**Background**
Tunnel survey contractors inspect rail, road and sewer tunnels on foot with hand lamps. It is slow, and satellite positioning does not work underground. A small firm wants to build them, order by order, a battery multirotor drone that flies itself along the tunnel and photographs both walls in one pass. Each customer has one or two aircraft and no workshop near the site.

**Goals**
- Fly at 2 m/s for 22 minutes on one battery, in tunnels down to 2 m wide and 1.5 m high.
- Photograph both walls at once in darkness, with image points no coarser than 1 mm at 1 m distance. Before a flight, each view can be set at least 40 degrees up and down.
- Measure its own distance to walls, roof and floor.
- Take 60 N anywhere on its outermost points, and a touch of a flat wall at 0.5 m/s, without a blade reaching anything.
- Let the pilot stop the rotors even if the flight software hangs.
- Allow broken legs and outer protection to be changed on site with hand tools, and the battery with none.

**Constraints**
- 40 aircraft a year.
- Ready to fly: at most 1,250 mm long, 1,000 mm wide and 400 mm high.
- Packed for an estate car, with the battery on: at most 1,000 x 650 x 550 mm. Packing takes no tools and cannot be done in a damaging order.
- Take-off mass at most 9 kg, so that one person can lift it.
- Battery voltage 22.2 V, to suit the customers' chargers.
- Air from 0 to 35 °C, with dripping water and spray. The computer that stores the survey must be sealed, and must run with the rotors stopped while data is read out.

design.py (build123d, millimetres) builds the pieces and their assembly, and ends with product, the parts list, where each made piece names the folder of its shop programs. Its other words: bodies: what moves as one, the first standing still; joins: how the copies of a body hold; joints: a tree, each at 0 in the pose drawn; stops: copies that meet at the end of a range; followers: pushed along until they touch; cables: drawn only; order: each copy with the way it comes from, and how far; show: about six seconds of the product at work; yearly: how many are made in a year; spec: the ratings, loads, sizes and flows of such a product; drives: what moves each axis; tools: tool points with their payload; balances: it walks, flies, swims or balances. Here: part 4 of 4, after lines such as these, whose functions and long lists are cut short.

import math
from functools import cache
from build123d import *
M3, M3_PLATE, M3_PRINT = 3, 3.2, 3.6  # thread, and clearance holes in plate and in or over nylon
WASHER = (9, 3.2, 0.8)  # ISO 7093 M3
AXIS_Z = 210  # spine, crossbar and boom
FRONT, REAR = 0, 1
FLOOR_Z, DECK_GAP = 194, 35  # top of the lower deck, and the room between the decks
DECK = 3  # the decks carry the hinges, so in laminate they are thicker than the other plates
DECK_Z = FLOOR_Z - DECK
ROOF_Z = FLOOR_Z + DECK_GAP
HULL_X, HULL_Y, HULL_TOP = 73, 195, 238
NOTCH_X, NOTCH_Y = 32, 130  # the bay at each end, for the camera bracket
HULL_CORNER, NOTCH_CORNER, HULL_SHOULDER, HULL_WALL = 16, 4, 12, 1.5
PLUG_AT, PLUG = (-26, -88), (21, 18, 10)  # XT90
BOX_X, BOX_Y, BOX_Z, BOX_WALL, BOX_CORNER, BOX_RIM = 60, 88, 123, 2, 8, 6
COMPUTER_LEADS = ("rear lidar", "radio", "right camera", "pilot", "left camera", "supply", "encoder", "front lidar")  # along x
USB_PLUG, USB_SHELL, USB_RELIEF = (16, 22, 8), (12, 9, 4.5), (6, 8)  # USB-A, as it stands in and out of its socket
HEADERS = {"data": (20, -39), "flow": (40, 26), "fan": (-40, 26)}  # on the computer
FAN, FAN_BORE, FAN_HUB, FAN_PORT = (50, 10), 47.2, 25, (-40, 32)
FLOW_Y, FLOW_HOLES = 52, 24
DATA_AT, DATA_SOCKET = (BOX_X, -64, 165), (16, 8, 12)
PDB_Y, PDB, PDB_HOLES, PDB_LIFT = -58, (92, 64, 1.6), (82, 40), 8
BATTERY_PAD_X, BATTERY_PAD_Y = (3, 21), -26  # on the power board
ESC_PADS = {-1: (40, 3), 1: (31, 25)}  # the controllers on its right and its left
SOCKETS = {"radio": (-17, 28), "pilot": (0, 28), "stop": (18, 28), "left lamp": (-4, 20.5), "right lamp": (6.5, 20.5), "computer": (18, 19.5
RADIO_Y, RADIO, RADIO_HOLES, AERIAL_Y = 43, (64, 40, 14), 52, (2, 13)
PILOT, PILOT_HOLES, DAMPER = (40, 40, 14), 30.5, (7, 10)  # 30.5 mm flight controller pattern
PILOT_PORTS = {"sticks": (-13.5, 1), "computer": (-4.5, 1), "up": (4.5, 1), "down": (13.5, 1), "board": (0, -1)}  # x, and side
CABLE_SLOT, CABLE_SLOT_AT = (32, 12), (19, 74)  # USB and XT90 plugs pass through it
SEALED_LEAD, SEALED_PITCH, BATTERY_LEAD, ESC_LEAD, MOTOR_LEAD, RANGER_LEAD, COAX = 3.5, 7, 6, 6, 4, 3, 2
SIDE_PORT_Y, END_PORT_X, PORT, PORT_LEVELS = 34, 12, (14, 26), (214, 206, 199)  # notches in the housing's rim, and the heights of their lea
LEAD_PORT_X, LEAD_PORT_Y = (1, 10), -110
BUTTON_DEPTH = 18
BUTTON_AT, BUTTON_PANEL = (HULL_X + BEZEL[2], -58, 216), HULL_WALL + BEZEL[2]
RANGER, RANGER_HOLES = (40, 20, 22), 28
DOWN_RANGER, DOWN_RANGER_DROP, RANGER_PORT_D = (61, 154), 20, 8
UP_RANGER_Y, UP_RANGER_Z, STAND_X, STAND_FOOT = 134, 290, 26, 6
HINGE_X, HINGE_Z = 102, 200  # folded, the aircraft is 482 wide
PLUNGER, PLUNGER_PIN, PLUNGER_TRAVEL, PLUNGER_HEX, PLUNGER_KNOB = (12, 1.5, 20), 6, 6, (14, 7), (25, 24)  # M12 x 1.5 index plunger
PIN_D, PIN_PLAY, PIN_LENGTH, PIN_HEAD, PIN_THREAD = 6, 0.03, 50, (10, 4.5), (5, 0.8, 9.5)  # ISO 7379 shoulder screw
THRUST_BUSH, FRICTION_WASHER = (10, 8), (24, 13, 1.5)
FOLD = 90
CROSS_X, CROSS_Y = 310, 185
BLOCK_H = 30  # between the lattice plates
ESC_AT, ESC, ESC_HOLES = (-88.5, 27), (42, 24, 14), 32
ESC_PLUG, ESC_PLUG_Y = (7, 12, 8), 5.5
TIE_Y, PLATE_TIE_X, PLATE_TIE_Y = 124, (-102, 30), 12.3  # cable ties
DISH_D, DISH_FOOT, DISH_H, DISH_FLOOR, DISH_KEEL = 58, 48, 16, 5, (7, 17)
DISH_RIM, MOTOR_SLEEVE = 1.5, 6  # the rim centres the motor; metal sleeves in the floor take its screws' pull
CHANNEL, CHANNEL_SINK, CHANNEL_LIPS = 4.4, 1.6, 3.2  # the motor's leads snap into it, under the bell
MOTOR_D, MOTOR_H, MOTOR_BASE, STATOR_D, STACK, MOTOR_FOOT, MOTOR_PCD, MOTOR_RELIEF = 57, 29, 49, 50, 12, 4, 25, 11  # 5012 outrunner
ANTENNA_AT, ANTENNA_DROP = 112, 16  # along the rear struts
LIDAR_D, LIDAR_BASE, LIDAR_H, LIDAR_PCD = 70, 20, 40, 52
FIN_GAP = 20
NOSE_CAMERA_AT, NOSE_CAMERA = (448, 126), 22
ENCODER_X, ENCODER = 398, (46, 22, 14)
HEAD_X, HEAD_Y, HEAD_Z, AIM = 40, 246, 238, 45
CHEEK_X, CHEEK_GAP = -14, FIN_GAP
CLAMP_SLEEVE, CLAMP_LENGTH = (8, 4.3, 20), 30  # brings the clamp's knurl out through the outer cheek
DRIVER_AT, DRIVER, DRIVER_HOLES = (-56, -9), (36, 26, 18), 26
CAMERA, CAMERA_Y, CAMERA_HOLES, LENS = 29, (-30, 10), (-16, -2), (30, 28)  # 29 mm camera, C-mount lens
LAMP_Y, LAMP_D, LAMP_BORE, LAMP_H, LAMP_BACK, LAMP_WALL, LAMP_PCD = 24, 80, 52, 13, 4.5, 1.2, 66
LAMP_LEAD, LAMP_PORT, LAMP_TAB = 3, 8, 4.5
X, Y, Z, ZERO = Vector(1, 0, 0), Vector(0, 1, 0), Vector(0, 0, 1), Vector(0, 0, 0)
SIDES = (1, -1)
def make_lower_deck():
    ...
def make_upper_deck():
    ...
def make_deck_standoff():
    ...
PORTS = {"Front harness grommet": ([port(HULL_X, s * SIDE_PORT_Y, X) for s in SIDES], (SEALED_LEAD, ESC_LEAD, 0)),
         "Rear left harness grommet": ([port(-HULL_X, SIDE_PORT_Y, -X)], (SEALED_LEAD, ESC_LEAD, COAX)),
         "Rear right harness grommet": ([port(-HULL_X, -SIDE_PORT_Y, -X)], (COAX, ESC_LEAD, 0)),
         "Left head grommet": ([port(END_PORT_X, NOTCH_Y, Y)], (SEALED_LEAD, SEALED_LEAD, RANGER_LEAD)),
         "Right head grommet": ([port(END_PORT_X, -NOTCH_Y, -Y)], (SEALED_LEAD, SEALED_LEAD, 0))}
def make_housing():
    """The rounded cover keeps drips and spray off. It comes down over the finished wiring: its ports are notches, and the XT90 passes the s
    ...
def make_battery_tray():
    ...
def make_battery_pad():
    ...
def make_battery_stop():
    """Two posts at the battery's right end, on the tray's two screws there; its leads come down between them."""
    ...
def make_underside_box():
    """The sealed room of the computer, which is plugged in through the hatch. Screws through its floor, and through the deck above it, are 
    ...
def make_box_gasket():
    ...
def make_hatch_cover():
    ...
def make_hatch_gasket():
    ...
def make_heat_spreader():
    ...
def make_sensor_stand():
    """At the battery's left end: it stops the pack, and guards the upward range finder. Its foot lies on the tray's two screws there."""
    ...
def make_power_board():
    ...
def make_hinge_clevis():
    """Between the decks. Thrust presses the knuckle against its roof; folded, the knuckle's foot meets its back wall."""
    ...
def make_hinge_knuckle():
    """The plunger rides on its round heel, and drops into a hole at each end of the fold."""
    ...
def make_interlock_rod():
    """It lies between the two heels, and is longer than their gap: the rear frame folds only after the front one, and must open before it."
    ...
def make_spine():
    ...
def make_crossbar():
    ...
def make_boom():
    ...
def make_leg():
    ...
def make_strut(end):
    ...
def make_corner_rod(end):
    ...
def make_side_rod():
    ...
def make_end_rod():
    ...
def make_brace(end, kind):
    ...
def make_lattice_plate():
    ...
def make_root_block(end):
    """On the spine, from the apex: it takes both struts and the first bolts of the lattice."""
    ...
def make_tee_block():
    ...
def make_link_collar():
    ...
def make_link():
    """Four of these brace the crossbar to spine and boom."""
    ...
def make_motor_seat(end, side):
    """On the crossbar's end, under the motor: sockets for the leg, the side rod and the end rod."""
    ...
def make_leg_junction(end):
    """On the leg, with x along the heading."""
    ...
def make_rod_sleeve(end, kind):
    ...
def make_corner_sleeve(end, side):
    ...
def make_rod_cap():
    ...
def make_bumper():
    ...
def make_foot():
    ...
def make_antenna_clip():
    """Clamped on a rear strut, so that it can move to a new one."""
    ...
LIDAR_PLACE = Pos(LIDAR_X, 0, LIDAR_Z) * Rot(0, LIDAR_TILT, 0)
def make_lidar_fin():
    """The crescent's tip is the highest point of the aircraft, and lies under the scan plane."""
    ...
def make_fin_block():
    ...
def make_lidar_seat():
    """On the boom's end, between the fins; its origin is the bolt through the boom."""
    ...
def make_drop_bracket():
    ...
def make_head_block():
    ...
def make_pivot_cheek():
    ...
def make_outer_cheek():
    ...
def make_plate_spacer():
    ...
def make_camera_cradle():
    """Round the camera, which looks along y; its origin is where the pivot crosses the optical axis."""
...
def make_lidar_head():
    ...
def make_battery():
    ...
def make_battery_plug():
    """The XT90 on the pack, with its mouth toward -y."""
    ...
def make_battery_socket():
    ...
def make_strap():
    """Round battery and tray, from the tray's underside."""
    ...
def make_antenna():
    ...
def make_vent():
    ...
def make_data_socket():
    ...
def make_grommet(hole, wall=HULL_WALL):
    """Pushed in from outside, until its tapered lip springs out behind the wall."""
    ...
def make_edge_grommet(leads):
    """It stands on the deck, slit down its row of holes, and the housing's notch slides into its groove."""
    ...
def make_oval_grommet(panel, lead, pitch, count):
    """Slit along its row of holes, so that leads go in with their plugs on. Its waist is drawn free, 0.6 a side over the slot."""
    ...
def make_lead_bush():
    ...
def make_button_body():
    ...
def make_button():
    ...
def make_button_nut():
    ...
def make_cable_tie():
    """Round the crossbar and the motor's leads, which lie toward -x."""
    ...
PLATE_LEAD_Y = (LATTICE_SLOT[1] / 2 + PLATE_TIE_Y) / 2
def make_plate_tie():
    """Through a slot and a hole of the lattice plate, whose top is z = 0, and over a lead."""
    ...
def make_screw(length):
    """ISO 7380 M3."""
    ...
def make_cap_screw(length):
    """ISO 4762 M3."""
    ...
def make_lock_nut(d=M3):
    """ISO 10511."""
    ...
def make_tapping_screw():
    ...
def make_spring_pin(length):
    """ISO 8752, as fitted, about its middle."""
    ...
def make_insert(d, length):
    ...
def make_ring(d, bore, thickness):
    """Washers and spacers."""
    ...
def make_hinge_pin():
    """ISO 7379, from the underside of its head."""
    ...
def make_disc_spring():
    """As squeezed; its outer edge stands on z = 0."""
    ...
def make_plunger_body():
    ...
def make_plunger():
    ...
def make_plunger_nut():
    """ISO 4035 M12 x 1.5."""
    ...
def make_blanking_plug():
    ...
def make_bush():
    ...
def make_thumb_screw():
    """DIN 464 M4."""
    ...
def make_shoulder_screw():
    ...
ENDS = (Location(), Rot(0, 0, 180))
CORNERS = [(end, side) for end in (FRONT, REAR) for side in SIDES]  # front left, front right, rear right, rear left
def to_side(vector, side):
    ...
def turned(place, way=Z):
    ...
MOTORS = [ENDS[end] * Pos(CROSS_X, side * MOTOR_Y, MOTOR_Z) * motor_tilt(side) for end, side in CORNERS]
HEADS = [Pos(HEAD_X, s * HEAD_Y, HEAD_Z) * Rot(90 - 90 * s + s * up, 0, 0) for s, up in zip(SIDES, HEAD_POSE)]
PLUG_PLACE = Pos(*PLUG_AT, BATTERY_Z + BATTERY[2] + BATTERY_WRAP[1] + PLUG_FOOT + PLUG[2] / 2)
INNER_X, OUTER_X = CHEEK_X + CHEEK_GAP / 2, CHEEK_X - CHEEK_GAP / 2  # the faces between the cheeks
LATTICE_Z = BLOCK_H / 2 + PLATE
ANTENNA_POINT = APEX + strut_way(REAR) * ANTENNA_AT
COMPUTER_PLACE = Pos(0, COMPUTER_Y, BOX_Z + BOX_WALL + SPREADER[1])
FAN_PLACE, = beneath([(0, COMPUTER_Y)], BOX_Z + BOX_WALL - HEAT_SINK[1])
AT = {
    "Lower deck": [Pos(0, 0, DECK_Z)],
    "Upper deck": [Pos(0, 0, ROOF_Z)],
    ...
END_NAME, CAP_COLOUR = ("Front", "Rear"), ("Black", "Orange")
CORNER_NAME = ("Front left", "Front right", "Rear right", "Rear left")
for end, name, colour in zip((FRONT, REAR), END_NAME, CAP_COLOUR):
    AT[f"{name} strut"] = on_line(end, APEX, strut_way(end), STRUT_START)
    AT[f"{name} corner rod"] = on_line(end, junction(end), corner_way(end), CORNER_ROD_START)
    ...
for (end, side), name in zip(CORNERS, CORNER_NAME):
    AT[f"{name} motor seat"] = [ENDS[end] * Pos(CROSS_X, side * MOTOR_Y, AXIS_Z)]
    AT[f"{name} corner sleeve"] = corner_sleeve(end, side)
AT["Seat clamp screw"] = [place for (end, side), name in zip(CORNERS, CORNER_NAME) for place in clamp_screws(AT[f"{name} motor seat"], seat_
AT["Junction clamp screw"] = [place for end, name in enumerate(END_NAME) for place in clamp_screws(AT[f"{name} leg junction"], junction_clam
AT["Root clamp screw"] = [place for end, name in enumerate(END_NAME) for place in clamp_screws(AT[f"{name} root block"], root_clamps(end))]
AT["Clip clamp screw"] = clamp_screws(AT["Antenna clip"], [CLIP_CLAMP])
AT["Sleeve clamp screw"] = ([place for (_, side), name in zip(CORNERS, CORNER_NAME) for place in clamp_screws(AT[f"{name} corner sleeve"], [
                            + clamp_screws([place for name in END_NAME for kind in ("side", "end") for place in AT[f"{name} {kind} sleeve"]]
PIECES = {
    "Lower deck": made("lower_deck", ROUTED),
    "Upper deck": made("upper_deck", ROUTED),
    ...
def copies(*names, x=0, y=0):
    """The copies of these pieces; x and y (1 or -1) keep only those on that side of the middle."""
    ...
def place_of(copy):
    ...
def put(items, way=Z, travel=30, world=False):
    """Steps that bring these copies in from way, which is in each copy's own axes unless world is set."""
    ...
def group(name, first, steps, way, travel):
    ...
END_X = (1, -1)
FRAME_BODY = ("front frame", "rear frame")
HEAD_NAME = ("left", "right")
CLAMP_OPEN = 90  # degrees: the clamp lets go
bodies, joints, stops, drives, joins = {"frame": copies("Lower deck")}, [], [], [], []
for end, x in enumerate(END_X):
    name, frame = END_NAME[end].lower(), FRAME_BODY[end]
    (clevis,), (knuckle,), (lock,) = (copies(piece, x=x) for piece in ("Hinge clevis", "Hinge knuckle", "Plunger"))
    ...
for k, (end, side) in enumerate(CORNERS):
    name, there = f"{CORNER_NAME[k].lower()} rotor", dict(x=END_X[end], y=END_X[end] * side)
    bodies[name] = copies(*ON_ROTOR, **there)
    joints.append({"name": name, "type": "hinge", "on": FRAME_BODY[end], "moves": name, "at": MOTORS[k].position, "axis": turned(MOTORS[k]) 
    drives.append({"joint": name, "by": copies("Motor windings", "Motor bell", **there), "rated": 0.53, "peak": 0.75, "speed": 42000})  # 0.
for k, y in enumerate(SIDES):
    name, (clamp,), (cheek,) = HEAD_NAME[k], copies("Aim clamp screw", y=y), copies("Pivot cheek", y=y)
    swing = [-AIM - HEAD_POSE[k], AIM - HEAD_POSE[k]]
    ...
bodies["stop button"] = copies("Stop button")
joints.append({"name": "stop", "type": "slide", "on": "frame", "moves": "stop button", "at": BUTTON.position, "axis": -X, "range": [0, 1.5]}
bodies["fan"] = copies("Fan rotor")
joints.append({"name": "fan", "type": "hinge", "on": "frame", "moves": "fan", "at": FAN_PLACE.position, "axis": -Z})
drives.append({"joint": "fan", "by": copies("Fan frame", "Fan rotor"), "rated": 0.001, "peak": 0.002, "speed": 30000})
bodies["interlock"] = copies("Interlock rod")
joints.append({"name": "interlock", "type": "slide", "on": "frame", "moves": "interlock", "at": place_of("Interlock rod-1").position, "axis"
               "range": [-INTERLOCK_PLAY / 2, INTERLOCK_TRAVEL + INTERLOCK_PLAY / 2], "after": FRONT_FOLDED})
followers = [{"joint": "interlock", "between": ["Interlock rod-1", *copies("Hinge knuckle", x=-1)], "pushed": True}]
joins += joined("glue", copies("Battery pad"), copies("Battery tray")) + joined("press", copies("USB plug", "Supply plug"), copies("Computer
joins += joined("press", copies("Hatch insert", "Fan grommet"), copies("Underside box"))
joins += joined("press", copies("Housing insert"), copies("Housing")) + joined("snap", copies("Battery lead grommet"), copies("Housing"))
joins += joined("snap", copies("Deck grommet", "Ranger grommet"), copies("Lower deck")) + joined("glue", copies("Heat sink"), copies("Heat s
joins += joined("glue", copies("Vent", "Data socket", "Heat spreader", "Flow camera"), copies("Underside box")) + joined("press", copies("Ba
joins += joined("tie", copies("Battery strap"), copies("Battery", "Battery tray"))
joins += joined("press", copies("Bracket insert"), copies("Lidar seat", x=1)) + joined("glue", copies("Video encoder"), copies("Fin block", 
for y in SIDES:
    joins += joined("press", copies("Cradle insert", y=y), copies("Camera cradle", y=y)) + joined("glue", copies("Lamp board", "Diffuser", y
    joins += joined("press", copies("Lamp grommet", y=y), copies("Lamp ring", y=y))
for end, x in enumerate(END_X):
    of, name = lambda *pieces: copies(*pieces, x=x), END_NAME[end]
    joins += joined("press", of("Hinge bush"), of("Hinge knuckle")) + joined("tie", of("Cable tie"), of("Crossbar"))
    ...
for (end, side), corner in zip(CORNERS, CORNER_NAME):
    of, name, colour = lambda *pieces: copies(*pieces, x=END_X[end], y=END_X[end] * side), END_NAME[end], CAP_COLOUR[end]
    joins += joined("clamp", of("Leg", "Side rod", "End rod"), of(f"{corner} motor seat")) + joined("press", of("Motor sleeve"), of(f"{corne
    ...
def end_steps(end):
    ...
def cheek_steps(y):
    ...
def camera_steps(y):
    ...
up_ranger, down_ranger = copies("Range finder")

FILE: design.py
order = [
    {"put": copies("Lower deck")}, *put(copies("Deck grommet", "Ranger grommet"), travel=10),
    *put(copies("Deck standoff", "Hinge clevis", "Head block", "Radio", "Board spacer"), Z, 45, True), *put(copies("Lower deck screw")), *put(copies("Board screw")[:4]),
    *put(copies("Blanking plug"), -Z, 10), *put(copies("Interlock rod"), -Z, 200),
    *group("Flight controller", copies("Flight controller"), put(copies("Damper"), -Z), Z, 40), *put(copies("Damper screw")),
    *put(copies("Ranger spacer")), *put([down_ranger]), *put(copies("Ranger screw"), travel=40),
    *put(copies("Upper deck")), *put(copies("Upper deck screw")), *put(copies("Head block bolt"), travel=50), *put(copies("Head block nut")),
    *put(copies("Power board"), travel=40), *put(copies("Board screw")[4:]), *cheek_steps(1), *cheek_steps(-1), *put(copies("Box gasket"), -Z),
    *group("Underside box", copies("Underside box"), put(copies("Vent", "Hatch insert", "Fan grommet")) + put(copies("Heat spreader"), travel=80) + put(copies("Computer", "Flow camera"), travel=80)
           + put(copies("Computer screw", "Flow camera screw")) + put(copies("Data socket")) + put(copies("Heat sink", "Fan frame", "Fan rotor")), -Z, 30),
    *put(copies("Box screw"), travel=80), *camera_steps(1), *camera_steps(-1), *end_steps(FRONT), *end_steps(REAR),
    # the leads are laid now, while the decks are open, and the housing comes down over them
    *put(copies("USB plug", "Supply plug"), Y, 80), *put(copies("Hatch gasket"), travel=10), *put(copies("Hatch cover"), travel=10), *put(copies("Hatch screw"), travel=12),
    *put(copies(*PORTS), Y, 50),
    *group("Housing", copies("Housing"), put(copies("Housing insert")) + put(copies("Battery lead grommet"), travel=10)
           + put(copies("Stop button body", "Stop button")) + put(copies("Stop button nut"), -Z, 25), Z, 100),
    *put(copies("Housing screw")), *put(copies("Battery tray")), *put(copies("Battery pad")), *put(copies("Battery stop")), *put(copies("Tray screw")),
    *group("Sensor stand", copies("Sensor stand"), put([up_ranger], travel=40) + put(copies("Shelf screw"), travel=12), Z, 30), *put(copies("Stand screw")),
    *put(copies("Battery", "Battery plug"), travel=90), {"put": copies("Battery strap"), "in_place": "threaded"}, *put(copies("Battery socket"), -Y, 20),
    *put(copies("Clockwise propeller", "Anticlockwise propeller")), *put(copies("Propeller cap")), *put(copies("Propeller screw")),
]


# ---------------------------------------------------------------- cables
def cable(d, *runs, finish="black rubber"):
    """runs: (body, points). A point is (x, y, z), or (point, direction) where it ends on a terminal or passes a hole."""
    marks = [(body, *(point if len(point) == 2 else (point, None))) for body, points in runs for point in points]
    spots = [Vector(mark[1]) for mark in marks]
    flow = lambda k: (spots[k] - spots[k - 1]).normalized() + (spots[k + 1] - spots[k]).normalized()
    return {"d": d, "finish": finish, "through": [[body, spots[k], Vector(way or flow(k)).normalized()] for k, (body, _, way) in enumerate(marks)]}


def moved(place, points, side=1):
    """Points given for the left side of one end or head, where they lie at place."""
    spot, way = lambda p: (place * Pos(to_side(Vector(p), side))).position, lambda v: turned(place, to_side(Vector(v), side))
    return [(spot(p[0]), way(p[1])) if len(p) == 2 else tuple(spot(p)) for p in points]


def over_hinge(end, side, level):
    """Through a side grommet, and on in a loop that lies beside the hinge pin."""
    y, z = SIDE_PORT_Y, PORT_LEVELS[level]
    return moved(ENDS[end], [((HULL_X - 5, y, z), X), ((HULL_X + 4, y, z), X), ((HINGE_X, y + HINGE_LOOP[level], z - 3), (1, 0, -0.3))], side)


def to_head(side, level):
    z = PORT_LEVELS[level]
    return moved(Location(), [((END_PORT_X, NOTCH_Y - 5, z), Y), ((END_PORT_X, NOTCH_Y + 4, z), Y)], side)


def from_socket(name):
    x, y = SOCKETS[name]
    return (x, PDB_Y + y, PAD_Z + 2), Z


def to_pilot(name):
    x, side = PILOT_PORTS[name]
    return (x, side * (PILOT[1] / 2 - 3), FLOOR_Z + DAMPER[1] + PILOT[2] - 4), -Y * side


def to_header(name):
    return (COMPUTER_PLACE * Pos(*HEADERS[name], CARRIER_TOP + HEADER[2])).position, -Z


def through_deck(name):
    """From its plug on the computer, up through its hole in a deck grommet."""
    side, hole = divmod(COMPUTER_LEADS.index(name), 4)
    x, y = CABLE_SLOT_AT[0] * (2 * side - 1) + SEALED_PITCH * (hole - 1.5), CABLE_SLOT_AT[1]
    tail = (COMPUTER_PLACE * Pos(COMPUTER_PORTS[name] + Y * (USB_PLUG[1] + USB_RELIEF[1]))).position
    return [(tail, Y), ((x, y, tail.Z + y - tail.Y), Z), ((x, y, FLOOR_Z + 3), Z)]


def backward(points):
    return [(point[0], -Vector(point[1])) if len(point) == 2 else point for point in reversed(points)]


RED, HINGE_LOOP = "#c0281e rubber", (16, 8, 8)  # the higher a lead crosses the pin, the more slack the fold takes
PAD_Z, RADIO_TOP, LANE_Z = FLOOR_Z + PDB_LIFT + PDB[2], FLOOR_Z + RADIO[2], ROOF_Z - 5
ESC_IN, ESC_OUT = (Vector(CROSS_X + ESC_AT[0] + s * (ESC[0] / 2 + ESC_PLUG[0]), ESC_AT[1] + ESC_PLUG_Y, AXIS_Z + (BLOCK_H - ESC[2]) / 2) for s in (-1, 1))

# Rails
#   22.2 V, 61 A in hover, held to 120 A peak by the flight controller: pack with its fuse, XT90 (the isolator), 8 AWG pair, power board and its shunts.
#     Behind the board's motor switch, four speed controllers, 30 A each at most, each on a 14 AWG PTFE pair and a throttle wire in one 6 mm sleeve;
#     each motor on its three enamelled leads in a 4 mm sleeve.
#     Ahead of that switch, each behind a fuse of its own: the 5 V converter (2 A), the radio (1 A), the 12 V converter (4 A) and each lamp driver (1 A; 450 mA to its lamp board).
#   5 V, 1 A of 3, from the power board: flight controller, and through it both range finders.
#   12 V, 2.8 A of 4, from the power board, on a plug that fits no other outlet: the computer, its fan, and its USB ports.
#   5 V USB, 3 A of 5, from the computer: two lidars, two wall cameras, flow camera, video encoder and nose camera.
# Stop: the motor switch is on only while the latching button is closed and the radio's switch output is open; the flight controller has no part in it.
#   The pilot stops turning rotors by the radio; the button keeps them dead while hands are at the aircraft.
#   Once the button is closed or a pack plugged in, a latch on the board keeps the switch off until the radio's output has closed and opened again.
cables = []
for x, pad, s, finish in zip(LEAD_PORT_X, BATTERY_PAD_X, (-1, 1), (RED, "black rubber")):
    start = PLUG_PLACE.position + Vector(5.5 * s, -PLUG[1], 0)
    cables.append(cable(BATTERY_LEAD, ("frame", [(start, -Y), (start + Vector(6, -24, -24), (0.45, 0, -1)), ((x, LEAD_PORT_Y, HULL_TOP + 6), -Z), ((x, LEAD_PORT_Y, HULL_TOP - 5), -Z),
                                      ((pad, PDB_Y + BATTERY_PAD_Y, PAD_Z + 3), Y)]), finish=finish))
for k, (end, side) in enumerate(CORNERS):
    x, y, frame = END_X[end], END_X[end] * side, FRAME_BODY[end]
    pad = (x * ESC_PADS[y][0], PDB_Y + ESC_PADS[y][1], PAD_Z + 3)
    inside = [(pad, (x, 1.5, 0.2))] if y < 0 else [(pad, (0, 1, 0.3)), ((x * 29, 4, 213), Y), ((x * 43, 29, 212), (x, 0.6, -0.2))]
    cables.append(cable(ESC_LEAD, ("frame", inside + over_hinge(end, side, 1)), (frame, moved(ENDS[end], [((150, 38, 208), X), (ESC_IN, X)], side))))
    foot = moved(MOTORS[k], [((0, -DISH_D / 2 - 2, -CHANNEL_SINK), Y), ((0, -MOTOR_BASE / 2, -CHANNEL_SINK), Y), ((0, -MOTOR_BASE * 0.33, 0.4), (0, 1, 0.45))], side)
    cables.append(cable(MOTOR_LEAD, (frame, moved(ENDS[end], [(ESC_OUT, X), (281, 66, 217), ((292, 100, 217), Y), ((CROSS_X - 12.5, TIE_Y, AXIS_Z), Y),
                                                              (295, 144, 219), (304, 161, 227)], side) + foot)))

for end, x in enumerate(END_X):
    frame = FRAME_BODY[end]
    lead_z = AXIS_Z + LATTICE_Z + SEALED_LEAD / 2
    over_lattice = [(144, 30, 220), ((185, PLATE_LEAD_Y, lead_z + 1), X), *[((CROSS_X + tie, PLATE_LEAD_Y, lead_z), X) for tie in PLATE_TIE_X], ((366, PLATE_LEAD_Y, lead_z + 1), X)]
    plug = moved(LIDAR_PLACE, [((LIDAR_D / 2, 0, 8), -X)])
    inside = through_deck(f"{END_NAME[end].lower()} lidar") + [((x * 39, 59, 219), (x * 0.6, -1, 0.2))]
    cables.append(cable(SEALED_LEAD, ("frame", inside + over_hinge(end, x, 0)),
                        (frame, moved(ENDS[end], [*over_lattice, (392, 18, 226), ((468, 21, 218), X), ((514, 6, 208), (1, -0.3, 0)), ((537, 0, 226), Z), *plug], x))))
    if end == FRONT:
        inside = through_deck("encoder") + [((25, 52, LANE_Z), (0.2, -1, 0)), ((35, -12, LANE_Z - 2), -Y)]
        side = (ENCODER_X - 8, ENCODER[1] / 2, AXIS_Z - FIN_GAP / 2 - ENCODER[2] / 2)
        cables.append(cable(SEALED_LEAD, ("frame", inside + over_hinge(end, -1, 0)), (frame, moved(ENDS[end], [*over_lattice, (387, 28, 210), (side, -Y)], -1))))
        cables.append(cable(2, (frame, [((ENCODER_X + ENCODER[0] / 2, 0, side[2]), X), ((433, 0, 176), -Z), ((424, 0, 140), -Z), ((NOSE_CAMERA_AT[0] - NOSE_CAMERA / 2, 0, NOSE_CAMERA_AT[1]), X)])))
for side, y in zip(SIDES, AERIAL_Y):
    stem = ANTENNA_POINT + Vector(-2, 0, -ANTENNA_DROP - 3)
    inside = [((-RADIO[0] / 2 - 4, RADIO_Y + y, FLOOR_Z + RADIO[2] / 2), -X)]
    inside += [((-45, 43, 210), (0, -0.3, 1)), ((-38, 28, LANE_Z), (0.3, -1, 0)), ((-36, -14, LANE_Z - 2), -Y), *over_hinge(REAR, side, 0)] if side > 0 else over_hinge(REAR, side, 2)
    cables.append(cable(COAX, ("frame", inside), ("rear frame", moved(ENDS[REAR], [(146, 50, 192), (190, 60, 166), (stem, X)], side))))
for k, y in enumerate(SIDES):
    camera, left = f"{HEAD_NAME[k]} camera", Location()
    run = [((11, 94, PORT_LEVELS[0]), Y)] if y > 0 else [((-13, 52, LANE_Z), -Y), ((-11, -40, LANE_Z), -Y), ((9, -80, LANE_Z - 1), (0.2, -1, -0.2)), ((10, -104, 213), -Y)]
    loop = moved(left, [((12, 152, 234), (0, 0.4, 1)), ((11, 172, 254), Y)], y)  # slack for the whole aim
    cables.append(cable(SEALED_LEAD, ("frame", through_deck(camera) + run + to_head(y, 0) + loop), (camera, moved(HEADS[k], [(CAMERA_OUTLET - Vector(12, 12, 0), Y), (CAMERA_OUTLET, X)]))))
    run = [((-4, -21, LANE_Z), Y), ((0, 66, LANE_Z), Y), ((6, 104, 207), (0.3, 1, -0.2))] if y > 0 else [((8, -52, 218), -Y), ((11, -78, 217), (0, -1, -0.2)), ((11, -104, 206), -Y)]
    driver = (OUTER_X + DRIVER[2], HEAD_Y + DRIVER_AT[0], HEAD_Z + DRIVER_AT[1])
    cables.append(cable(SEALED_LEAD, ("frame", [from_socket(f"{HEAD_NAME[k]} lamp"), *run, *to_head(y, 1), *moved(left, [((14, 170, 218), (0, 1, 0.4)), (driver, -X)], y)]), finish=RED))  # a jacketed pair
    cables.append(cable(LAMP_LEAD, ("frame", moved(left, [((CHEEK_X, driver[1], driver[2] + DRIVER[1] / 2), Z), ((8, 206, 282), (1, 0.3, 0))], y)),
                        (camera, moved(HEADS[k], [((LAMP_PCD / 2, LAMP_Y - 14, 0), Y), ((LAMP_PCD / 2, LAMP_Y + LAMP_BACK, 0), Y)]))))
cables += [
    cable(2.5, ("frame", [from_socket("pilot"), to_pilot("board")])),  # supply, current and throttles
    cable(SEALED_LEAD, ("frame", [*through_deck("pilot"), ((-6, 56, 215), -Y), to_pilot("computer")])),  # computer to flight controller
    cable(SEALED_LEAD, ("frame", [from_socket("computer"), ((12, -20, LANE_Z), (-0.1, 1, 0)), ((15, 52, LANE_Z), Y), *backward(through_deck("supply"))]), finish=RED),  # 12 V to the computer
    cable(2.5, ("frame", [from_socket("radio"), ((-18, -14, LANE_Z), Y), ((-20, 16, LANE_Z), Y), ((-20, 31, RADIO_TOP), -Z)]), finish=RED),  # supply of the radio, and its motor cut
    cable(SEALED_LEAD, ("frame", [*through_deck("radio"), ((-24, 61, 220), -Y), ((-25, 47, RADIO_TOP), -Z)])),  # computer to radio
    cable(2, ("frame", [((-14, 39, RADIO_TOP), (0, -0.5, 1)), to_pilot("sticks")])),  # the pilot's sticks
    cable(2, ("frame", [(Vector(BUTTON_AT) - X * BUTTON_DEPTH, -X), ((36, -70, 221), -X), ((25, -56, LANE_Z), Y), ((27, -36, 221), (-0.3, 1, -0.2)), *backward([from_socket("stop")])])),  # stop button, with slack to lift the housing
    cable(RANGER_LEAD, ("frame", [((*DOWN_RANGER, DECK_Z - DOWN_RANGER_DROP), Z), ((*DOWN_RANGER, FLOOR_Z), Z), ((DOWN_RANGER[0], 122, 206), -Y), (44, 96, 208), (39, 66, 210), (20, 42, 213), to_pilot("down")])),
    cable(RANGER_LEAD, ("frame", [((END_PORT_X, UP_RANGER_Y + RANGER[1] / 2, UP_RANGER_Z + 8), Y), ((22, 159, 280), -Z), ((24, 159, 212), -Z), *backward(to_head(1, 2)),  # a drip loop
                                  (3, 100, 199), (0, 76, 206), ((2, 54, 214), -Y), to_pilot("up")])),
    cable(2, ("frame", [((16, FLOW_Y, BOX_Z + BOX_WALL + 6), X), ((41, 42, 140), (0.2, -0.6, 1)), ((40, 14, 162), -Y), to_header("flow")])),  # flow camera
    cable(3, ("frame", [((-FAN[0] / 2, 0, FAN_PLACE.position.Z - 6), -X), ((FAN_PORT[0], 18, 104), Y), ((*FAN_PORT, BOX_Z - 8), Z), ((*FAN_PORT, 148), Z), ((FAN_PORT[0], 17, 163), -Y), to_header("fan")])),  # fan
    cable(3, ("frame", [(Vector(DATA_AT) - X * DATA_SOCKET[2], -X), ((32, -63, 164), -X), to_header("data")])),  # the survey is read out here
]

ROTOR_JOINTS = [f"{corner.lower()} rotor" for corner in CORNER_NAME]
flying = lambda turns: {**{joint: 360 * turns for joint in ROTOR_JOINTS}, "front lidar": 180 * turns, "rear lidar": 180 * turns, "fan": 360 * turns}
show = [
    {"move": {"left clamp": CLAMP_OPEN, "right clamp": CLAMP_OPEN}, "seconds": 0.3},
    {"move": {"left aim": 30, "right aim": 44}, "seconds": 0.8},
    {"move": {"left clamp": 0, "right clamp": 0}, "seconds": 0.3},
    {"light": True, "seconds": 0.3},
    {"move": flying(6), "seconds": 3, "steady": True},
    {"move": {"front lock": PLUNGER_TRAVEL, "rear lock": PLUNGER_TRAVEL}, "seconds": 0.3},
    {"move": {"front fold": FOLD}, "seconds": 0.8},
    {"move": {"rear fold": FOLD}, "seconds": 0.8},
    {"move": {"front lock": 0, "rear lock": 0}, "seconds": 0.2},
]

if __name__ == "__main__":
    assembly = Compound(children=[
        *[at * make_lower_deck() for at in AT["Lower deck"]],  # Lower deck
        *[at * make_upper_deck() for at in AT["Upper deck"]],  # Upper deck
        *[at * make_deck_standoff() for at in AT["Deck standoff"]],  # Deck standoff
        *[at * make_screw(8) for at in AT["Lower deck screw"]],  # Lower deck screw
        *[at * make_screw(8) for at in AT["Upper deck screw"]],  # Upper deck screw
        *[at * make_housing() for at in AT["Housing"]],  # Housing
        *[at * make_insert(3, 5) for at in AT["Housing insert"]],  # Housing insert
        *[at * make_screw(8) for at in AT["Housing screw"]],  # Housing screw
        *[at * make_edge_grommet(PORTS["Front harness grommet"][1]) for at in AT["Front harness grommet"]],  # Front harness grommet
        *[at * make_edge_grommet(PORTS["Rear left harness grommet"][1]) for at in AT["Rear left harness grommet"]],  # Rear left harness grommet
        *[at * make_edge_grommet(PORTS["Rear right harness grommet"][1]) for at in AT["Rear right harness grommet"]],  # Rear right harness grommet
        *[at * make_edge_grommet(PORTS["Left head grommet"][1]) for at in AT["Left head grommet"]],  # Left head grommet
        *[at * make_edge_grommet(PORTS["Right head grommet"][1]) for at in AT["Right head grommet"]],  # Right head grommet
        *[at * make_oval_grommet(HULL_WALL, BATTERY_LEAD, LEAD_PORT_X[1] - LEAD_PORT_X[0], 2) for at in AT["Battery lead grommet"]],  # Battery lead grommet
        *[at * make_oval_grommet(DECK, SEALED_LEAD, SEALED_PITCH, 4) for at in AT["Deck grommet"]],  # Deck grommet
        *[at * make_button_body() for at in AT["Stop button body"]],  # Stop button body
        *[at * make_button() for at in AT["Stop button"]],  # Stop button
        *[at * make_button_nut() for at in AT["Stop button nut"]],  # Stop button nut
        *[at * make_battery_tray() for at in AT["Battery tray"]],  # Battery tray
        *[at * make_battery_stop() for at in AT["Battery stop"]],  # Battery stop
        *[at * make_screw(25) for at in AT["Tray screw"]],  # Tray screw
        *[at * make_screw(25) for at in AT["Stand screw"]],  # Stand screw
        *[at * make_sensor_stand() for at in AT["Sensor stand"]],  # Sensor stand
        *[at * make_range_finder() for at in AT["Range finder"]],  # Range finder
        *[at * make_screw(10) for at in AT["Shelf screw"]],  # Shelf screw
        *[at * make_grommet(RANGER_PORT_D, DECK) for at in AT["Ranger grommet"]],  # Ranger grommet
        *[at * make_ring(6, M3_PLATE, DOWN_RANGER_DROP) for at in AT["Ranger spacer"]],  # Ranger spacer
        *[at * make_screw(30) for at in AT["Ranger screw"]],  # Ranger screw
        *[at * make_battery_pad() for at in AT["Battery pad"]],  # Battery pad
        *[at * make_battery() for at in AT["Battery"]],  # Battery
        *[at * make_battery_plug() for at in AT["Battery plug"]],  # Battery plug
        *[at * make_battery_socket() for at in AT["Battery socket"]],  # Battery socket
        *[at * make_strap() for at in AT["Battery strap"]],  # Battery strap
        *[at * make_underside_box() for at in AT["Underside box"]],  # Underside box
        *[at * make_box_gasket() for at in AT["Box gasket"]],  # Box gasket
        *[at * make_screw(14) for at in AT["Box screw"]],  # Box screw
        *[at * make_vent() for at in AT["Vent"]],  # Vent
        *[at * make_data_socket() for at in AT["Data socket"]],  # Data socket
        *[at * make_heat_spreader() for at in AT["Heat spreader"]],  # Heat spreader
        *[at * make_heat_sink() for at in AT["Heat sink"]],  # Heat sink
        *[at * make_fan_frame() for at in AT["Fan frame"]],  # Fan frame
        *[at * make_fan_rotor() for at in AT["Fan rotor"]],  # Fan rotor
        *[at * make_lead_bush() for at in AT["Fan grommet"]],  # Fan grommet
        *[at * make_computer() for at in AT["Computer"]],  # Computer
        *[at * make_computer_plug(USB_SHELL) for at in AT["USB plug"]],  # USB plug
        *[at * make_computer_plug(SUPPLY_SHELL) for at in AT["Supply plug"]],  # Supply plug
        *[at * make_hatch_gasket() for at in AT["Hatch gasket"]],  # Hatch gasket
        *[at * make_hatch_cover() for at in AT["Hatch cover"]],  # Hatch cover
        *[at * make_insert(3, 5) for at in AT["Hatch insert"]],  # Hatch insert
        *[at * make_screw(8) for at in AT["Hatch screw"]],  # Hatch screw
        *[at * make_screw(10) for at in AT["Computer screw"]],  # Computer screw
        *[at * make_flow_camera() for at in AT["Flow camera"]],  # Flow camera
        *[at * make_screw(6) for at in AT["Flow camera screw"]],  # Flow camera screw
        *[at * make_power_board() for at in AT["Power board"]],  # Power board
        *[at * make_ring(6, M3, PDB_LIFT) for at in AT["Board spacer"]],  # Board spacer
        *[at * make_screw(6) for at in AT["Board screw"]],  # Board screw
        *[at * make_flight_controller() for at in AT["Flight controller"]],  # Flight controller
        *[at * make_damper() for at in AT["Damper"]],  # Damper
        *[at * make_screw(6) for at in AT["Damper screw"]],  # Damper screw
        *[at * make_radio() for at in AT["Radio"]],  # Radio
        *[at * make_hinge_clevis() for at in AT["Hinge clevis"]],  # Hinge clevis
        *[at * make_hinge_knuckle() for at in AT["Hinge knuckle"]],  # Hinge knuckle
        *[at * make_bush() for at in AT["Hinge bush"]],  # Hinge bush
        *[at * make_hinge_pin() for at in AT["Hinge pin"]],  # Hinge pin
        *[at * make_ring(*FRICTION_WASHER) for at in AT["Friction washer"]],  # Friction washer
        *[at * make_ring(THRUST_BUSH[0] - PIN_PLAY, PIN_D, THRUST_BUSH[1]) for at in AT["Thrust sleeve"]],  # Thrust sleeve
        *[at * make_disc_spring() for at in AT["Disc spring"]],  # Disc spring
        *[at * make_ring(10, 5.3, 1) for at in AT["Hinge washer"]],  # Hinge washer
        *[at * make_lock_nut(5) for at in AT["Hinge nut"]],  # Hinge nut
        *[at * make_plunger_body() for at in AT["Plunger body"]],  # Plunger body
        *[at * make_plunger() for at in AT["Plunger"]],  # Plunger
        *[at * make_plunger_nut() for at in AT["Plunger nut"]],  # Plunger nut
        *[at * make_interlock_rod() for at in AT["Interlock rod"]],  # Interlock rod
        *[at * make_blanking_plug() for at in AT["Blanking plug"]],  # Blanking plug
        *[at * make_spring_pin(30) for at in AT["Spine dowel"]],  # Spine dowel
        *[at * make_spring_pin(24) for at in AT["Crossbar dowel"]],  # Crossbar dowel
        *[at * make_spring_pin(20) for at in AT["Boom dowel"]],  # Boom dowel
        *[at * make_spine() for at in AT["Spine"]],  # Spine
        *[at * make_crossbar() for at in AT["Crossbar"]],  # Crossbar
        *[at * make_boom() for at in AT["Boom"]],  # Boom
        *[at * make_root_block(FRONT) for at in AT["Front root block"]],  # Front root block
        *[at * make_root_block(REAR) for at in AT["Rear root block"]],  # Rear root block
        *[at * make_tee_block() for at in AT["Tee block"]],  # Tee block
        *[at * make_link_collar() for at in AT["Link collar"]],  # Link collar
        *[at * make_link() for at in AT["Link"]],  # Link
        *[at * make_ring(6, M3_PLATE, BLOCK_H / 2) for at in AT["Link spacer"]],  # Link spacer
        *[at * make_screw(12) for at in AT["Link bolt"]],  # Link bolt
        *[at * make_lock_nut() for at in AT["Link nut"]],  # Link nut
        *[at * make_lattice_plate() for at in AT["Lattice plate"]],  # Lattice plate
        *[at * make_cap_screw(40) for at in AT["Lattice bolt"]],  # Lattice bolt
        *[at * make_lock_nut() for at in AT["Lattice nut"]],  # Lattice nut
        *[at * make_speed_controller() for at in AT["Speed controller"]],  # Speed controller
        *[at * make_screw(6) for at in AT["Controller screw"]],  # Controller screw
        *[at * make_cable_tie() for at in AT["Cable tie"]],  # Cable tie
        *[at * make_plate_tie() for at in AT["Plate tie"]],  # Plate tie
        *[at * make_motor_seat(FRONT, 1) for at in AT["Front left motor seat"]],  # Front left motor seat
        *[at * make_motor_seat(FRONT, -1) for at in AT["Front right motor seat"]],  # Front right motor seat
        *[at * make_motor_seat(REAR, 1) for at in AT["Rear right motor seat"]],  # Rear right motor seat
        *[at * make_motor_seat(REAR, -1) for at in AT["Rear left motor seat"]],  # Rear left motor seat
        *[at * make_screw(30) for at in AT["Seat bolt"]],  # Seat bolt
        *[at * make_lock_nut() for at in AT["Seat nut"]],  # Seat nut
        *[at * make_motor_base() for at in AT["Motor base"]],  # Motor base
        *[at * make_motor_windings() for at in AT["Motor windings"]],  # Motor windings
        *[at * make_motor_bearing() for at in AT["Motor bearing"]],  # Motor bearing
        *[at * make_motor_bell() for at in AT["Motor bell"]],  # Motor bell
        *[at * make_ring(MOTOR_SLEEVE, M3_PLATE, DISH_FLOOR) for at in AT["Motor sleeve"]],  # Motor sleeve
        *[at * make_ring(*WASHER) for at in AT["Motor washer"]],  # Motor washer
        *[at * make_screw(10) for at in AT["Motor screw"]],  # Motor screw
        *[at * make_propeller(-1) for at in AT["Clockwise propeller"]],  # Clockwise propeller
        *[at * make_propeller(1) for at in AT["Anticlockwise propeller"]],  # Anticlockwise propeller
        *[at * make_propeller_cap() for at in AT["Propeller cap"]],  # Propeller cap
        *[at * make_screw(14) for at in AT["Propeller screw"]],  # Propeller screw
        *[at * make_leg() for at in AT["Leg"]],  # Leg
        *[at * make_side_rod() for at in AT["Side rod"]],  # Side rod
        *[at * make_end_rod() for at in AT["End rod"]],  # End rod
        *[at * make_corner_rod(FRONT) for at in AT["Front corner rod"]],  # Front corner rod
        *[at * make_strut(FRONT) for at in AT["Front strut"]],  # Front strut
        *[at * make_leg_junction(FRONT) for at in AT["Front leg junction"]],  # Front leg junction
        *[at * make_rod_sleeve(FRONT, "side") for at in AT["Front side sleeve"]],  # Front side sleeve
        *[at * make_brace(FRONT, "side") for at in AT["Front side brace"]],  # Front side brace
        *[at * make_rod_sleeve(FRONT, "end") for at in AT["Front end sleeve"]],  # Front end sleeve
        *[at * make_brace(FRONT, "end") for at in AT["Front end brace"]],  # Front end brace
        *[at * make_corner_rod(REAR) for at in AT["Rear corner rod"]],  # Rear corner rod
        *[at * make_strut(REAR) for at in AT["Rear strut"]],  # Rear strut
        *[at * make_leg_junction(REAR) for at in AT["Rear leg junction"]],  # Rear leg junction
        *[at * make_rod_sleeve(REAR, "side") for at in AT["Rear side sleeve"]],  # Rear side sleeve
        *[at * make_brace(REAR, "side") for at in AT["Rear side brace"]],  # Rear side brace
        *[at * make_rod_sleeve(REAR, "end") for at in AT["Rear end sleeve"]],  # Rear end sleeve
        *[at * make_brace(REAR, "end") for at in AT["Rear end brace"]],  # Rear end brace
        *[at * make_corner_sleeve(FRONT, 1) for at in AT["Front left corner sleeve"]],  # Front left corner sleeve
        *[at * make_corner_sleeve(FRONT, -1) for at in AT["Front right corner sleeve"]],  # Front right corner sleeve
        *[at * make_corner_sleeve(REAR, 1) for at in AT["Rear right corner sleeve"]],  # Rear right corner sleeve
        *[at * make_corner_sleeve(REAR, -1) for at in AT["Rear left corner sleeve"]],  # Rear left corner sleeve
        *[at * make_tapping_screw() for at in AT["Seat clamp screw"]],  # Seat clamp screw
        *[at * make_tapping_screw() for at in AT["Junction clamp screw"]],  # Junction clamp screw
        *[at * make_tapping_screw() for at in AT["Sleeve clamp screw"]],  # Sleeve clamp screw
        *[at * make_tapping_screw() for at in AT["Root clamp screw"]],  # Root clamp screw
        *[at * make_tapping_screw() for at in AT["Clip clamp screw"]],  # Clip clamp screw
        *[at * make_rod_cap() for at in AT["Black rod cap"]],  # Black rod cap
        *[at * make_bumper() for at in AT["Black bumper"]],  # Black bumper
        *[at * make_foot() for at in AT["Black foot"]],  # Black foot
        *[at * make_rod_cap() for at in AT["Orange rod cap"]],  # Orange rod cap
        *[at * make_bumper() for at in AT["Orange bumper"]],  # Orange bumper
        *[at * make_foot() for at in AT["Orange foot"]],  # Orange foot
        *[at * make_antenna_clip() for at in AT["Antenna clip"]],  # Antenna clip
        *[at * make_antenna() for at in AT["Antenna"]],  # Antenna
        *[at * make_fin_block() for at in AT["Fin block"]],  # Fin block
        *[at * make_lidar_seat() for at in AT["Lidar seat"]],  # Lidar seat
        *[at * make_lidar_fin() for at in AT["Lidar fin"]],  # Lidar fin
        *[at * make_plate_spacer() for at in AT["Fin spacer"]],  # Fin spacer
        *[at * make_screw(30) for at in AT["Fin bolt"]],  # Fin bolt
        *[at * make_lock_nut() for at in AT["Fin nut"]],  # Fin nut
        *[at * make_lidar_base() for at in AT["Lidar base"]],  # Lidar base
        *[at * make_lidar_head() for at in AT["Lidar head"]],  # Lidar head
        *[at * make_screw(10) for at in AT["Lidar screw"]],  # Lidar screw
        *[at * make_drop_bracket() for at in AT["Drop bracket"]],  # Drop bracket
        *[at * make_insert(3, 5) for at in AT["Bracket insert"]],  # Bracket insert
        *[at * make_screw(8) for at in AT["Bracket screw"]],  # Bracket screw
        *[at * make_nose_camera() for at in AT["Nose camera"]],  # Nose camera
        *[at * make_screw(8) for at in AT["Nose camera screw"]],  # Nose camera screw
        *[at * make_video_encoder() for at in AT["Video encoder"]],  # Video encoder
        *[at * make_head_block() for at in AT["Head block"]],  # Head block
        *[at * make_cap_screw(45) for at in AT["Head block bolt"]],  # Head block bolt
        *[at * make_lock_nut() for at in AT["Head block nut"]],  # Head block nut
        *[at * make_pivot_cheek() for at in AT["Pivot cheek"]],  # Pivot cheek
        *[at * make_outer_cheek() for at in AT["Outer cheek"]],  # Outer cheek
        *[at * make_plate_spacer() for at in AT["Cheek spacer"]],  # Cheek spacer
        *[at * make_screw(30) for at in AT["Cheek bolt"]],  # Cheek bolt
        *[at * make_lock_nut() for at in AT["Cheek nut"]],  # Cheek nut
        *[at * make_lamp_driver() for at in AT["Lamp driver"]],  # Lamp driver
        *[at * make_screw(6) for at in AT["Driver screw"]],  # Driver screw
        *[at * make_camera_cradle() for at in AT["Camera cradle"]],  # Camera cradle
        *[at * make_wall_camera() for at in AT["Wall camera"]],  # Wall camera
        *[at * make_lens() for at in AT["Lens"]],  # Lens
        *[at * make_screw(8) for at in AT["Camera screw"]],  # Camera screw
        *[at * make_insert(4, 8) for at in AT["Cradle insert"]],  # Cradle insert
        *[at * make_shoulder_screw() for at in AT["Pivot screw"]],  # Pivot screw
        *[at * make_ring(10, 5.3, 1) for at in AT["Pivot washer"]],  # Pivot washer
        *[at * make_ring(*CLAMP_SLEEVE) for at in AT["Aim clamp sleeve"]],  # Aim clamp sleeve
        *[at * make_thumb_screw() for at in AT["Aim clamp screw"]],  # Aim clamp screw
        *[at * make_lamp_ring() for at in AT["Lamp ring"]],  # Lamp ring
        *[at * make_lead_bush() for at in AT["Lamp grommet"]],  # Lamp grommet
        *[at * make_lamp_board() for at in AT["Lamp board"]],  # Lamp board
        *[at * make_diffuser() for at in AT["Diffuser"]],  # Diffuser
        *[at * make_screw(8) for at in AT["Lamp screw"]],  # Lamp screw
    ])

product = {
    "name": "Tunnel inspection quadcopter", "yearly": 40, "pieces": PIECES, "bodies": bodies, "joins": joins, "joints": joints, "stops": stops, "followers": followers, "drives": drives,
    # The two wall cameras are its payload, and are counted in its mass. It has no floats, and its body displaces less than it weighs: it is not to be set down on water.
    "balances": True, "tools": [{"on": camera, "at": (place_of(camera) * Pos(0, CAMERA_Y[1], 0)).position, "payload_kg": 0} for camera in copies("Wall camera")],
    "cables": cables, "order": order, "show": show,
    # In hover each motor takes 18 of its 20 A, and the flight nine tenths of the pack; at their peak the rotors give 1.6 times its weight.
    "spec": {"size": [1113, 976, 339], "grams": 6900, "volts": 22.2, "watts": 1350, "run_hours": 0.37,
             "loads": [{"on": base, "newtons": 32, "way": turned(place_of(base)), "at": place_of(base).position} for base in copies("Motor base")]},
}
